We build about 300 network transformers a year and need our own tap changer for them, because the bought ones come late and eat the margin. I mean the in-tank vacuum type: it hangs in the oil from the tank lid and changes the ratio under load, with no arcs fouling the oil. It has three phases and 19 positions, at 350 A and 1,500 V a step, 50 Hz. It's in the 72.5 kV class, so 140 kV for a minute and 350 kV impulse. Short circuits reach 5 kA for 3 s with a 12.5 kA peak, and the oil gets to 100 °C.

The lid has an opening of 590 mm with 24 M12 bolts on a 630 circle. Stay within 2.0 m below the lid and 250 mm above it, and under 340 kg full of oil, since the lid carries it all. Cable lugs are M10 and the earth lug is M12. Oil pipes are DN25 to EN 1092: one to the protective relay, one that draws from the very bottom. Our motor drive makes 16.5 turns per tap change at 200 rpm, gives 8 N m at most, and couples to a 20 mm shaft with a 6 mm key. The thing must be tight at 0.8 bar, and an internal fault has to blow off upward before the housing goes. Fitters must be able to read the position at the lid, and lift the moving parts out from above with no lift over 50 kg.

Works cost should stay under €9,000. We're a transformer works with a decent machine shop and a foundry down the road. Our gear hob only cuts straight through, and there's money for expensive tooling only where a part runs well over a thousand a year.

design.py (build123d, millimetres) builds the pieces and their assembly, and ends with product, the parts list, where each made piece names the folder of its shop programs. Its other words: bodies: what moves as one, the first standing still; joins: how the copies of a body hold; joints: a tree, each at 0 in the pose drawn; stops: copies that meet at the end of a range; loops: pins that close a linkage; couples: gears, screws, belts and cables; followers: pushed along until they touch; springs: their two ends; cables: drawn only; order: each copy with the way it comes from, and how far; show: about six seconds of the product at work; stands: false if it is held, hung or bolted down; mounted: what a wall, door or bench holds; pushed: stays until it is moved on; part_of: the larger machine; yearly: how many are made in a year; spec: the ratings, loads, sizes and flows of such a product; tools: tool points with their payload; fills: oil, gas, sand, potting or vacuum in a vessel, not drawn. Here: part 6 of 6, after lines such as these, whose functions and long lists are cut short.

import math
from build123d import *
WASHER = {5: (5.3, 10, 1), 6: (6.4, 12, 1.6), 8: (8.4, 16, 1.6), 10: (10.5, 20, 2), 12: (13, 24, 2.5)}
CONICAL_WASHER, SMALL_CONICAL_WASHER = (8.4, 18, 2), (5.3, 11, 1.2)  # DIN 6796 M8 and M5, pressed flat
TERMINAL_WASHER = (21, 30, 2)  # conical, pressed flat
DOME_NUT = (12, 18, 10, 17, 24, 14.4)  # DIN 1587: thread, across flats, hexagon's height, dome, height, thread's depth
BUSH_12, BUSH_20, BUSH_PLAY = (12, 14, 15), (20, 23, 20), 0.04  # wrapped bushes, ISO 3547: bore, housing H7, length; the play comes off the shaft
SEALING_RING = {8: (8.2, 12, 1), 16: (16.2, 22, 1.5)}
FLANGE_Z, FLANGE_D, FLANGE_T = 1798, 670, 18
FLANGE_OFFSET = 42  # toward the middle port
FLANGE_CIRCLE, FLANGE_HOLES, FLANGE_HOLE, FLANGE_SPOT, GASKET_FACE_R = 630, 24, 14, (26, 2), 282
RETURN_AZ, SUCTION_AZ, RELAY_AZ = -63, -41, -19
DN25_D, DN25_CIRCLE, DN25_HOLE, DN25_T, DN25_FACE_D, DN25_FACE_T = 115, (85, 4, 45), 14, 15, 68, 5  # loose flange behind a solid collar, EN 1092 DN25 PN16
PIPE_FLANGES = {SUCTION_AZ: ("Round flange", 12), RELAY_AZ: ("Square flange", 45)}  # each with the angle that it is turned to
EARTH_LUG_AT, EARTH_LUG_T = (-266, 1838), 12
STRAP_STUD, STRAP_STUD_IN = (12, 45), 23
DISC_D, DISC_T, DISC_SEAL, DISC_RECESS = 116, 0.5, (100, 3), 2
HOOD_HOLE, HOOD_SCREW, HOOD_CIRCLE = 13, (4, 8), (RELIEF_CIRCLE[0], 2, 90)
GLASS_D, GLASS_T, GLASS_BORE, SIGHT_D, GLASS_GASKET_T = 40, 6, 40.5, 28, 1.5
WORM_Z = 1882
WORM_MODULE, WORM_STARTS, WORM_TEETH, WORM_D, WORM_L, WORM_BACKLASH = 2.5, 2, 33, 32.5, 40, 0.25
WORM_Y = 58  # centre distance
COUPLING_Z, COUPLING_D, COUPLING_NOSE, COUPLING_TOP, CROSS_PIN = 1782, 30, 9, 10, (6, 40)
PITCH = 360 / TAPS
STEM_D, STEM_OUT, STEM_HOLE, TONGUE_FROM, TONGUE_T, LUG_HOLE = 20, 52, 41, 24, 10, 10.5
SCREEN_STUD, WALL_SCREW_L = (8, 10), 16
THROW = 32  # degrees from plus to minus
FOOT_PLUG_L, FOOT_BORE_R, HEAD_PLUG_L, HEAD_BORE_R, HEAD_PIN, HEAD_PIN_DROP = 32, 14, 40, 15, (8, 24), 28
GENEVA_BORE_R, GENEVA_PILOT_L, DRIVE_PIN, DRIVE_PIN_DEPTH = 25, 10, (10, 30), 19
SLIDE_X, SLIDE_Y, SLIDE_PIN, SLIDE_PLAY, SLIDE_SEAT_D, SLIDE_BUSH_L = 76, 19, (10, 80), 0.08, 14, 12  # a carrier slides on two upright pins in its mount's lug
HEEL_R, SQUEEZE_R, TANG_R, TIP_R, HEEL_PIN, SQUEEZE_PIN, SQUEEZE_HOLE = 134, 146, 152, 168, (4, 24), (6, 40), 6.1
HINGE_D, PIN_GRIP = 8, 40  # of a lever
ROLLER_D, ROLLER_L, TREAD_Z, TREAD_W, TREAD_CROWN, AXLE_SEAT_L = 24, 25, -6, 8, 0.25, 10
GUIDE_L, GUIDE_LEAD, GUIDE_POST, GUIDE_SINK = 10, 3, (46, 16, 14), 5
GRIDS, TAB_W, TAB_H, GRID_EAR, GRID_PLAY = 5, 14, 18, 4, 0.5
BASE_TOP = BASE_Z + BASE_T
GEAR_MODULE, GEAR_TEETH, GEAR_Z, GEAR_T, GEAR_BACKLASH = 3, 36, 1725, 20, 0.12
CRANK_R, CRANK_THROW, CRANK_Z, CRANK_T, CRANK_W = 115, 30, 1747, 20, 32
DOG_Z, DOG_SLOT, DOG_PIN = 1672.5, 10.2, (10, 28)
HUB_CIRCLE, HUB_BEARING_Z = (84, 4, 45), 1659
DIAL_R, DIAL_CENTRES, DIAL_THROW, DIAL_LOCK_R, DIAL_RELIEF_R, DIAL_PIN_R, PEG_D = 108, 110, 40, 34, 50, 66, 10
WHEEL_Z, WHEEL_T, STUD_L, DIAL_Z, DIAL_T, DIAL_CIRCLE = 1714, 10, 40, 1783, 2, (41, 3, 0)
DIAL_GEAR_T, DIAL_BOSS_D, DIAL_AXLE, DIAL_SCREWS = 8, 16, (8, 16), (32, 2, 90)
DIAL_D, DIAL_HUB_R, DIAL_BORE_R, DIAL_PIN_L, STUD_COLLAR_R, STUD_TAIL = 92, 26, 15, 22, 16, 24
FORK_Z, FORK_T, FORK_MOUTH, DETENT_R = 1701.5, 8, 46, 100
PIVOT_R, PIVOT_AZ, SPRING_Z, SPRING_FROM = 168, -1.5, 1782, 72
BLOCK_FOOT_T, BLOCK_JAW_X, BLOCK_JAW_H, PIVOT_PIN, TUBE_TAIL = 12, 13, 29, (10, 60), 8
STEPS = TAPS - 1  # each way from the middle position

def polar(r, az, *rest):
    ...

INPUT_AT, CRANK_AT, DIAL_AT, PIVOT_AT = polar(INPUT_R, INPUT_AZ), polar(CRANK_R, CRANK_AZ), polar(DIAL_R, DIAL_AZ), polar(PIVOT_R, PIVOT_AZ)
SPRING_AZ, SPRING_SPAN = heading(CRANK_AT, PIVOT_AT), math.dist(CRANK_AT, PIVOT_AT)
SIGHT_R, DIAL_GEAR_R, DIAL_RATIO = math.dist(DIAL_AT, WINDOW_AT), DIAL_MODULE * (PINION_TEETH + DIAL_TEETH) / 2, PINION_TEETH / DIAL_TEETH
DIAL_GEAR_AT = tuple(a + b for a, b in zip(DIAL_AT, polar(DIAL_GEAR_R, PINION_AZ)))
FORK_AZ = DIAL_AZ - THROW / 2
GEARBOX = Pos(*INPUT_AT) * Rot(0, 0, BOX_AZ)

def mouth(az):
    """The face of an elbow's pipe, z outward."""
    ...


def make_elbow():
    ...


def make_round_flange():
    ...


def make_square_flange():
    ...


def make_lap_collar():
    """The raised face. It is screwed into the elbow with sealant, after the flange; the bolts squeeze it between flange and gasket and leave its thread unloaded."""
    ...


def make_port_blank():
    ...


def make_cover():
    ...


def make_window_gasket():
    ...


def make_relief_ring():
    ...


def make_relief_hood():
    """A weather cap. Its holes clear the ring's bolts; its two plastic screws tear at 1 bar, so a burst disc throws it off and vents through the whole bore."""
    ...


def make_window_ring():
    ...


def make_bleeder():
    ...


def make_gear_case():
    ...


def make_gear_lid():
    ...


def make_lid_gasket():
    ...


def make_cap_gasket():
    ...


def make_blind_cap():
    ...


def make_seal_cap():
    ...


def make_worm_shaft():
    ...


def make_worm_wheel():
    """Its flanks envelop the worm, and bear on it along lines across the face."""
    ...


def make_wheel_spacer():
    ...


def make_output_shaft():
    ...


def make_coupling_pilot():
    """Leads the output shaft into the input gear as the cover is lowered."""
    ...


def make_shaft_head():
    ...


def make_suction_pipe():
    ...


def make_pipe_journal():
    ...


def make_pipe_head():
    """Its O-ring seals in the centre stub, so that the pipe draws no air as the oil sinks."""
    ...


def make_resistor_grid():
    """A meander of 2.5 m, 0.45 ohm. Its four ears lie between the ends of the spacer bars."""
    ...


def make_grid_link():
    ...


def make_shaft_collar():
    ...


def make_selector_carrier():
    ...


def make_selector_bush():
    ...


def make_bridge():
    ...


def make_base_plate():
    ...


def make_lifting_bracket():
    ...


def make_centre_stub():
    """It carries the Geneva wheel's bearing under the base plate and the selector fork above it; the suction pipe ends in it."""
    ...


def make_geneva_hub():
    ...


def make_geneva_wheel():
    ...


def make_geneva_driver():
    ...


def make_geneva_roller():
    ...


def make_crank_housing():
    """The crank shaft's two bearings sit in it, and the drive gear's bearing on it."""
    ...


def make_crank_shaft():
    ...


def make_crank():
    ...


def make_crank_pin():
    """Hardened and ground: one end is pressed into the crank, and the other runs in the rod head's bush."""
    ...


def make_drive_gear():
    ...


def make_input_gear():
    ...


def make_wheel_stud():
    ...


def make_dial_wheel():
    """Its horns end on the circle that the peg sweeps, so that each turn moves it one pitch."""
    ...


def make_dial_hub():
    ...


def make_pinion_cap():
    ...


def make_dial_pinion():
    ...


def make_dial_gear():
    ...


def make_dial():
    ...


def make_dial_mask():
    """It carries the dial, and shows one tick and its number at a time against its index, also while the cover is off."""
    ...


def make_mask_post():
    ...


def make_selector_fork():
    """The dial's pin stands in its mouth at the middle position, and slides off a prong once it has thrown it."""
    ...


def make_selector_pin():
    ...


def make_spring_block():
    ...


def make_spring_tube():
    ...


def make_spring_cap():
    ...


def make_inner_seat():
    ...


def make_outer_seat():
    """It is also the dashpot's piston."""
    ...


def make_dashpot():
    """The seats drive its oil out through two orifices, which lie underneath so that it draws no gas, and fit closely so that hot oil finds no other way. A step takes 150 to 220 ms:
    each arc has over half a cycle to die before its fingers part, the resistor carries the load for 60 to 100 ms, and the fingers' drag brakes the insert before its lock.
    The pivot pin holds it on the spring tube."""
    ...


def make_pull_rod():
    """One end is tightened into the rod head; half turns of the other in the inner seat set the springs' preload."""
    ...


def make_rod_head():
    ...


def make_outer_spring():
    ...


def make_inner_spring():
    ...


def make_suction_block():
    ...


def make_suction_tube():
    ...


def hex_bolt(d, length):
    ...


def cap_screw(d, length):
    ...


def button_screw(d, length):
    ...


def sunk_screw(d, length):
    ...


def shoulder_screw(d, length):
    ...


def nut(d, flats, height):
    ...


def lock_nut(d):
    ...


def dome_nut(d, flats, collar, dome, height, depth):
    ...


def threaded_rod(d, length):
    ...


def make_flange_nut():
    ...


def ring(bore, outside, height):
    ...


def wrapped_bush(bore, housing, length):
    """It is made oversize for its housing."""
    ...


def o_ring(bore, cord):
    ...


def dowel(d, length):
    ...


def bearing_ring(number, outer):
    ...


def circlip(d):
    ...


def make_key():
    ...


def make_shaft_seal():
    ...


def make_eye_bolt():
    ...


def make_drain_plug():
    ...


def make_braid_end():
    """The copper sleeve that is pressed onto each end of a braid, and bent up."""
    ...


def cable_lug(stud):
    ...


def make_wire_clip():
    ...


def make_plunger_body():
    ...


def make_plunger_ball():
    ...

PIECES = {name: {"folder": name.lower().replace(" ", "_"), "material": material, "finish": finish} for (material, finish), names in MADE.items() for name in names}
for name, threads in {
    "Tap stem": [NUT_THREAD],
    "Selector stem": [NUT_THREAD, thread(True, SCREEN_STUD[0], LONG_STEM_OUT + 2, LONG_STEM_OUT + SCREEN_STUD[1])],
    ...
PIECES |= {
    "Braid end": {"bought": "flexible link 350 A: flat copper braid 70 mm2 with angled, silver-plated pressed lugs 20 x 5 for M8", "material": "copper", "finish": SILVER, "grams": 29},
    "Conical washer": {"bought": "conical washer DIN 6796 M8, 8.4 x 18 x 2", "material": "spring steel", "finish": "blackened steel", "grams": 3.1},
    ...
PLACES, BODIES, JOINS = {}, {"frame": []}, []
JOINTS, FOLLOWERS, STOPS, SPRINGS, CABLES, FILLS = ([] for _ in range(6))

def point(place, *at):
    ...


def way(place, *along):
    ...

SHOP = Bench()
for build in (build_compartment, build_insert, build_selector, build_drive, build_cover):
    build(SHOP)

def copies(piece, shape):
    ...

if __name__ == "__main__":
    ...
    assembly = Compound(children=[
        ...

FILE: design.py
        *copies("Resistor grid", make_resistor_grid()),  # Resistor grid
        *copies("Grid link", make_grid_link()),  # Grid link
        *copies("Shaft collar", make_shaft_collar()),  # Shaft collar
        *copies("Shaft head", make_shaft_head()),  # Shaft head
        *copies("Suction pipe", make_suction_pipe()),  # Suction pipe
        *copies("Pipe journal", make_pipe_journal()),  # Pipe journal
        *copies("Pipe head", make_pipe_head()),  # Pipe head
        *copies("Selector carrier", make_selector_carrier()),  # Selector carrier
        *copies("Selector bush", make_selector_bush()),  # Selector bush
        *copies("Bridge", make_bridge()),  # Bridge
        *copies("Base plate", make_base_plate()),  # Base plate
        *copies("Lifting bracket", make_lifting_bracket()),  # Lifting bracket
        *copies("Wheel stud", make_wheel_stud()),  # Wheel stud
        *copies("Centre stub", make_centre_stub()),  # Centre stub
        *copies("Crank housing", make_crank_housing()),  # Crank housing
        *copies("Crank shaft", make_crank_shaft()),  # Crank shaft
        *copies("Geneva driver", make_geneva_driver()),  # Geneva driver
        *copies("Geneva roller", make_geneva_roller()),  # Geneva roller
        *copies("Geneva hub", make_geneva_hub()),  # Geneva hub
        *copies("Geneva wheel", make_geneva_wheel()),  # Geneva wheel
        *copies("Selector fork", make_selector_fork()),  # Selector fork
        *copies("Selector pin", make_selector_pin()),  # Selector pin
        *copies("Dial wheel", make_dial_wheel()),  # Dial wheel
        *copies("Dial hub", make_dial_hub()),  # Dial hub
        *copies("Input gear", make_input_gear()),  # Input gear
        *copies("Pinion cap", make_pinion_cap()),  # Pinion cap
        *copies("Dial pinion", make_dial_pinion()),  # Dial pinion
        *copies("Dial gear", make_dial_gear()),  # Dial gear
        *copies("Dial", make_dial()),  # Dial
        *copies("Mask post", make_mask_post()),  # Mask post
        *copies("Dial mask", make_dial_mask()),  # Dial mask
        *copies("Drive gear", make_drive_gear()),  # Drive gear
        *copies("Crank", make_crank()),  # Crank
        *copies("Crank pin", make_crank_pin()),  # Crank pin
        *copies("Spring cap", make_spring_cap()),  # Spring cap
        *copies("Spring tube", make_spring_tube()),  # Spring tube
        *copies("Inner spring", make_inner_spring()),  # Inner spring
        *copies("Outer spring", make_outer_spring()),  # Outer spring
        *copies("Pull rod", make_pull_rod()),  # Pull rod
        *copies("Inner seat", make_inner_seat()),  # Inner seat
        *copies("Outer seat", make_outer_seat()),  # Outer seat
        *copies("Dashpot", make_dashpot()),  # Dashpot
        *copies("Rod head", make_rod_head()),  # Rod head
        *copies("Spring block", make_spring_block()),  # Spring block
        *copies("Suction block", make_suction_block()),  # Suction block
        *copies("Suction tube", make_suction_tube()),  # Suction tube
        *copies("Cover", make_cover()),  # Cover
        *copies("Gear case", make_gear_case()),  # Gear case
        *copies("Worm shaft", make_worm_shaft()),  # Worm shaft
        *copies("Blind cap", make_blind_cap()),  # Blind cap
        *copies("Seal cap", make_seal_cap()),  # Seal cap
        *copies("Wheel spacer", make_wheel_spacer()),  # Wheel spacer
        *copies("Worm wheel", make_worm_wheel()),  # Worm wheel
        *copies("Output shaft", make_output_shaft()),  # Output shaft
        *copies("Coupling pilot", make_coupling_pilot()),  # Coupling pilot
        *copies("Lid gasket", make_lid_gasket()),  # Lid gasket
        *copies("Cap gasket", make_cap_gasket()),  # Cap gasket
        *copies("Window gasket", make_window_gasket()),  # Window gasket
        *copies("Gear lid", make_gear_lid()),  # Gear lid
        *copies("Relief ring", make_relief_ring()),  # Relief ring
        *copies("Relief hood", make_relief_hood()),  # Relief hood
        *copies("Window ring", make_window_ring()),  # Window ring
        *copies("Bleeder", make_bleeder()),  # Bleeder
        *copies("Port blank", make_port_blank()),  # Port blank
        *copies("Elbow", make_elbow()),  # Elbow
        *copies("Lap collar", make_lap_collar()),  # Lap collar
        *copies("Round flange", make_round_flange()),  # Round flange
        *copies("Square flange", make_square_flange()),  # Square flange
        *copies("Bolt M10x35", hex_bolt(10, 35)),  # Bolt M10x35
        *copies("Bolt M12x16", hex_bolt(12, 16)),  # Bolt M12x16
        *copies("Bolt M5x50", hex_bolt(5, 50)),  # Bolt M5x50
        *copies("Bolt M6x20", hex_bolt(6, 20)),  # Bolt M6x20
        *copies("Bolt M6x25", hex_bolt(6, 25)),  # Bolt M6x25
        *copies("Bolt M8x12", hex_bolt(8, 12)),  # Bolt M8x12
        *copies("Bolt M8x25", hex_bolt(8, 25)),  # Bolt M8x25
        *copies("Bolt M8x30", hex_bolt(8, 30)),  # Bolt M8x30
        *copies("Bolt M8x40", hex_bolt(8, 40)),  # Bolt M8x40
        *copies("Bolt M8x45", hex_bolt(8, 45)),  # Bolt M8x45
        *copies("Braid end", make_braid_end()),  # Braid end
        *copies("Bush 12", wrapped_bush(*BUSH_12)),  # Bush 12
        *copies("Bush 20", wrapped_bush(*BUSH_20)),  # Bush 20
        *copies("Button screw M5x8", button_screw(5, 8)),  # Button screw M5x8
        *copies("Button screw M6x12", button_screw(6, 12)),  # Button screw M6x12
        *copies("Circlip 20", circlip(20)),  # Circlip 20
        *copies("Circlip 40", circlip(40)),  # Circlip 40
        *copies("Circlip 50", circlip(50)),  # Circlip 50
        *copies("Conical washer", ring(*CONICAL_WASHER)),  # Conical washer
        *copies("Conical washer M5", ring(*SMALL_CONICAL_WASHER)),  # Conical washer M5
        *copies("Dome nut M12", dome_nut(*DOME_NUT)),  # Dome nut M12
        *copies("Dowel 10x22", dowel(PEG_D, DIAL_PIN_L)),  # Dowel 10x22
        *copies("Dowel 10x30", dowel(*DRIVE_PIN)),  # Dowel 10x30
        *copies("Dowel 10x60", dowel(*PIVOT_PIN)),  # Dowel 10x60
        *copies("Dowel 10x80", dowel(*SLIDE_PIN)),  # Dowel 10x80
        *copies("Dowel 4x24", dowel(*HEEL_PIN)),  # Dowel 4x24
        *copies("Dowel 5x16", dowel(5, 16)),  # Dowel 5x16
        *copies("Dowel 6x40", dowel(*CROSS_PIN)),  # Dowel 6x40
        *copies("Dowel 8x24", dowel(*HEAD_PIN)),  # Dowel 8x24
        *copies("Dowel 10x28", dowel(*DOG_PIN)),  # Dowel 10x28
        *copies("Drain plug", make_drain_plug()),  # Drain plug
        *copies("Eye bolt", make_eye_bolt()),  # Eye bolt
        *copies("Flange nut", make_flange_nut()),  # Flange nut
        *copies("Hood screw", button_screw(*HOOD_SCREW)),  # Hood screw
        *copies("Inner ring 6004", bearing_ring(6004, False)),  # Inner ring 6004
        *copies("Inner ring 6008", bearing_ring(6008, False)),  # Inner ring 6008
        *copies("Inner ring 6010", bearing_ring(6010, False)),  # Inner ring 6010
        *copies("Jam nut", nut(8, 13, 4)),  # Jam nut
        *copies("Key", make_key()),  # Key
        *copies("Lock nut M10", lock_nut(10)),  # Lock nut M10
        *copies("Lock nut M12", lock_nut(12)),  # Lock nut M12
        *copies("Lock nut M5", lock_nut(5)),  # Lock nut M5
        *copies("Lock nut M6", lock_nut(6)),  # Lock nut M6
        *copies("Wire clip", make_wire_clip()),  # Wire clip
        *copies("Lug M5", cable_lug(5)),  # Lug M5
        *copies("Lug M6", cable_lug(6)),  # Lug M6
        *copies("Lug M8", cable_lug(8)),  # Lug M8
        *copies("O ring 100x3", o_ring(100, 3)),  # O ring 100x3
        *copies("O ring 10x2.5", o_ring(10, 2.5)),  # O ring 10x2.5
        *copies("O ring 16x2.5", o_ring(16, 2.5)),  # O ring 16x2.5
        *copies("O ring 18x4", o_ring(18, 4)),  # O ring 18x4
        *copies("O ring 20x3", o_ring(20, 3)),  # O ring 20x3
        *copies("O ring 374x4", o_ring(374, 4)),  # O ring 374x4
        *copies("O ring 398x4", o_ring(398, 4)),  # O ring 398x4
        *copies("O ring 40x3", o_ring(40, 3)),  # O ring 40x3
        *copies("O ring 58x3", o_ring(58, 3)),  # O ring 58x3
        *copies("Outer ring 6004", bearing_ring(6004, True)),  # Outer ring 6004
        *copies("Outer ring 6008", bearing_ring(6008, True)),  # Outer ring 6008
        *copies("Outer ring 6010", bearing_ring(6010, True)),  # Outer ring 6010
        *copies("Plunger ball", make_plunger_ball()),  # Plunger ball
        *copies("Plunger body", make_plunger_body()),  # Plunger body
        *copies("Rupture disc", ring(0, DISC_D, DISC_T)),  # Rupture disc
        *copies("Screw M10x40", cap_screw(10, 40)),  # Screw M10x40
        *copies("Screw M4x8", cap_screw(4, 8)),  # Screw M4x8
        *copies("Screw M5x16", cap_screw(5, 16)),  # Screw M5x16
        *copies("Screw M5x25", cap_screw(5, 25)),  # Screw M5x25
        *copies("Screw M5x50", cap_screw(5, 50)),  # Screw M5x50
        *copies("Screw M5x60", cap_screw(5, 60)),  # Screw M5x60
        *copies("Screw M6x16", cap_screw(6, 16)),  # Screw M6x16
        *copies("Screw M6x20", cap_screw(6, 20)),  # Screw M6x20
        *copies("Screw M6x25", cap_screw(6, 25)),  # Screw M6x25
        *copies("Screw M6x100", cap_screw(6, 100)),  # Screw M6x100
        *copies("Screw M8x20", cap_screw(8, 20)),  # Screw M8x20
        *copies("Screw M8x25", cap_screw(8, 25)),  # Screw M8x25
        *copies("Sealing ring M16", ring(*SEALING_RING[16])),  # Sealing ring M16
        *copies("Sealing ring M8", ring(*SEALING_RING[8])),  # Sealing ring M8
        *copies("Shaft seal", make_shaft_seal()),  # Shaft seal
        *copies("Shoulder screw 10x16", shoulder_screw(10, WALL_SCREW_L)),  # Shoulder screw 10x16
        *copies("Shoulder screw 6x10", shoulder_screw(6, GUIDE_L)),  # Shoulder screw 6x10
        *copies("Shoulder screw 6x40", shoulder_screw(*SQUEEZE_PIN)),  # Shoulder screw 6x40
        *copies("Shoulder screw 8x16", shoulder_screw(*DIAL_AXLE)),  # Shoulder screw 8x16
        *copies("Shoulder screw 8x35", shoulder_screw(HINGE_D, ROLLER_L + AXLE_SEAT_L)),  # Shoulder screw 8x35
        *copies("Shoulder screw 8x40", shoulder_screw(HINGE_D, PIN_GRIP)),  # Shoulder screw 8x40
        *copies("Sight glass", ring(0, GLASS_D, GLASS_T)),  # Sight glass
        *copies("Stud M12x45", threaded_rod(*STRAP_STUD)),  # Stud M12x45
        *copies("Sunk screw M5x16", sunk_screw(5, 16)),  # Sunk screw M5x16
        *copies("Sunk screw M6x25", sunk_screw(6, 25)),  # Sunk screw M6x25
        *copies("Terminal nut", nut(STEM_D, 30, 10)),  # Terminal nut
        *copies("Terminal washer", ring(*TERMINAL_WASHER)),  # Terminal washer
        *copies("Washer M10", ring(*WASHER[10])),  # Washer M10
        *copies("Washer M12", ring(*WASHER[12])),  # Washer M12
        *copies("Washer M5", ring(*WASHER[5])),  # Washer M5
        *copies("Washer M6", ring(*WASHER[6])),  # Washer M6
        *copies("Washer M8", ring(*WASHER[8])),  # Washer M8
    ])


def upright(name, body, at=(0, 0), z=BASE_TOP, **words):
    return {"name": name, "type": "hinge", "on": "frame", "moves": body, "at": [*at, z], "axis": [0, 0, 1], **words}


STEP = 360 * WORM_TEETH / WORM_STARTS  # degrees of the input shaft for one tap change
TURNS, SWEEP = [-STEPS * 360, STEPS * 360], [-STEPS * PITCH, STEPS * PITCH]  # over the 19 positions

product = {
    "name": "In-tank vacuum on-load tap changer",
    "yearly": 300,
    "part_of": "power transformer",
    "pieces": PIECES,
    "bodies": BODIES,
    # Inside the oil, each screw, rod and plunger that has no lock nut, jam nut or conical washer is also set with oil-proof thread lock
    "joins": JOINS,
    "joints": [
        # The motor drive's limit switches end the travel. Should they fail, the dial's pin meets the back of the selector fork 16 degrees past the last position, before the springs trip.
        {"name": "input", "type": "hinge", "on": "frame", "moves": "input", "at": point(GEARBOX, 0, WORM_Y, WORM_Z), "axis": way(GEARBOX, 1, 0, 0)},
        upright("output", "output", INPUT_AT, WORM_Z, range=TURNS),
        upright("drive gear", "drive gear", CRANK_AT, GEAR_Z, range=TURNS),
        upright("crank", "crank", CRANK_AT, range=TURNS),
        upright("driver", "driver", CRANK_AT, DOG_Z, range=TURNS),
        upright("rotor", "rotor", z=HUB_BEARING_Z, range=SWEEP),
        upright("dial", "dial", DIAL_AT, WHEEL_Z, range=SWEEP),
        upright("indicator", "indicator", DIAL_GEAR_AT, DIAL_Z, range=[end * DIAL_RATIO for end in SWEEP]),
        upright("change-over", "change-over", z=FORK_Z, range=[0, THROW]),
        upright("spring tube", "spring tube", PIVOT_AT, SPRING_Z, range=[-8, 8]),
        {"name": "pull rod", "type": "slide", "on": "spring tube", "moves": "pull rod", "at": [*PIVOT_AT, SPRING_Z], "axis": polar(-1, SPRING_AZ, 0), "range": [0, 2 * CRANK_THROW]},
        {"name": "detent", "type": "slide", "on": "change-over", "moves": "detent", "at": polar(-DETENT_R, FORK_AZ, FORK_Z), "axis": [0, 0, 1], "range": [0, 2]},
        *JOINTS,
    ],
    "stops": [{"joint": "change-over", "at": at, "between": ["Selector pin-1", "Base plate-1"]} for at in (0, THROW)] + STOPS,
    "couples": [
        {"follows": "output", "drive": "input", "ratio": WORM_STARTS / WORM_TEETH, "between": ["Worm wheel-1", "Worm shaft-1"]},
        {"follows": "drive gear", "drive": "output", "ratio": -1, "between": ["Drive gear-1", "Input gear-1"]},
        {"follows": "indicator", "drive": "dial", "ratio": -DIAL_RATIO, "between": ["Dial gear-1", "Dial pinion-1"]},
    ],
    "loops": [{"between": ["pull rod", "crank"], "at": point(Pos(*CRANK_AT, SPRING_Z), *polar(CRANK_THROW, SPRING_AZ)), "axis": [0, 0, 1]}],
    "followers": [
        {"joint": "crank", "between": ["Crank-1", "Drive gear-1"], "pushed": True},
        {"joint": "driver", "between": ["Geneva driver-1", "Dowel 10x28-1"], "pushed": True},
        {"joint": "rotor", "between": ["Geneva wheel-1", "Geneva roller-1"], "pushed": True},
        {"joint": "dial", "between": ["Dial wheel-1", "Input gear-1"], "pushed": True},
        {"joint": "change-over", "between": ["Selector fork-1", "Dowel 10x22-1"], "pushed": True},
        {"joint": "detent", "between": ["Plunger ball-1", "Base plate-1"], "toward": -1},
        *FOLLOWERS,
    ],
    "springs": SPRINGS,
    # There is no supply, motor or sensor on the unit: the motor drive stands apart and turns the input shaft.
    # Each phase: tap, main fingers, braid, main interrupter, take-off plate, fingers, ring, take-off terminal; 350 A.
    # Its two PTFE-covered leads of 16 mm2 join the transition fingers to the resistor, and the resistor to the transition interrupter's braid.
    # A wire of 4 mm2 bonds mount, struts and grading ring to the take-off plate; it carries no load.
    "cables": CABLES,
    "order": SHOP.steps,
    "show": [move for k in (1, 2) for move in ({"move": {"input": (k - 0.25) * STEP}, "seconds": 2.5, "steady": True},
                                               {"move": {"input": k * STEP, "crank": -k * 360}, "seconds": 1, "steady": True})],
    "fills": [{"in": "Cylinder-1", "of": "mineral oil", "litres": 160}, *FILLS],
    "stands": False,
    "mounted": ["Head-1"],
    "spec": {
        "size": [700, 670, 2014],
        "grams": 300000,
        "volts": 72500, "amps": 350, "hz": 50, "ka": 5, "bil_kv": 350, "watts_lost": 150, "cooling": "ONAN",
        "hot": {f"Resistor grid-{k}": 350 for k in range(1, 3 * GRIDS + 1)},  # for an instant after a step of 1500 V at 1.5 times full current, in oil of 100 C; 220 at full current
        "mates": [
            ["Head-1", f"PCD {FLANGE_CIRCLE}", polar(FLANGE_OFFSET, SUCTION_AZ, FLANGE_Z), [0, 0, -1]],
            ["Head-1", "lug M12", [EARTH_LUG_AT[0], -EARTH_LUG_T / 2, EARTH_LUG_AT[1]], [0, -1, 0]],
            *[[f"{piece}-1", f"PCD {DN25_CIRCLE[0]}", point(mouth(az)), way(mouth(az))] for az, (piece, _) in PIPE_FLANGES.items()],
            *[[f"{stem} stem-1", "lug M10"] for stem in ("Tap", "Takeoff", "Selector")],
        ],
        "swap": {"pull": [0, 0, 1], "grip": "Eye bolt-1", "live": False, "tools": True},
        "loads": [{"in": "Cylinder-1", "bar": 0.8}, {"joint": "input", "newton_metres": 5}, {"joint": "rotor", "newton_metres": 55}],
        "flows": [{"of": "oil", "bar": 0.3, "in": point(mouth(RELAY_AZ), 0, 0, -5), "out": point(mouth(SUCTION_AZ), 0, 0, -5), "bore": 8}],
    },
}
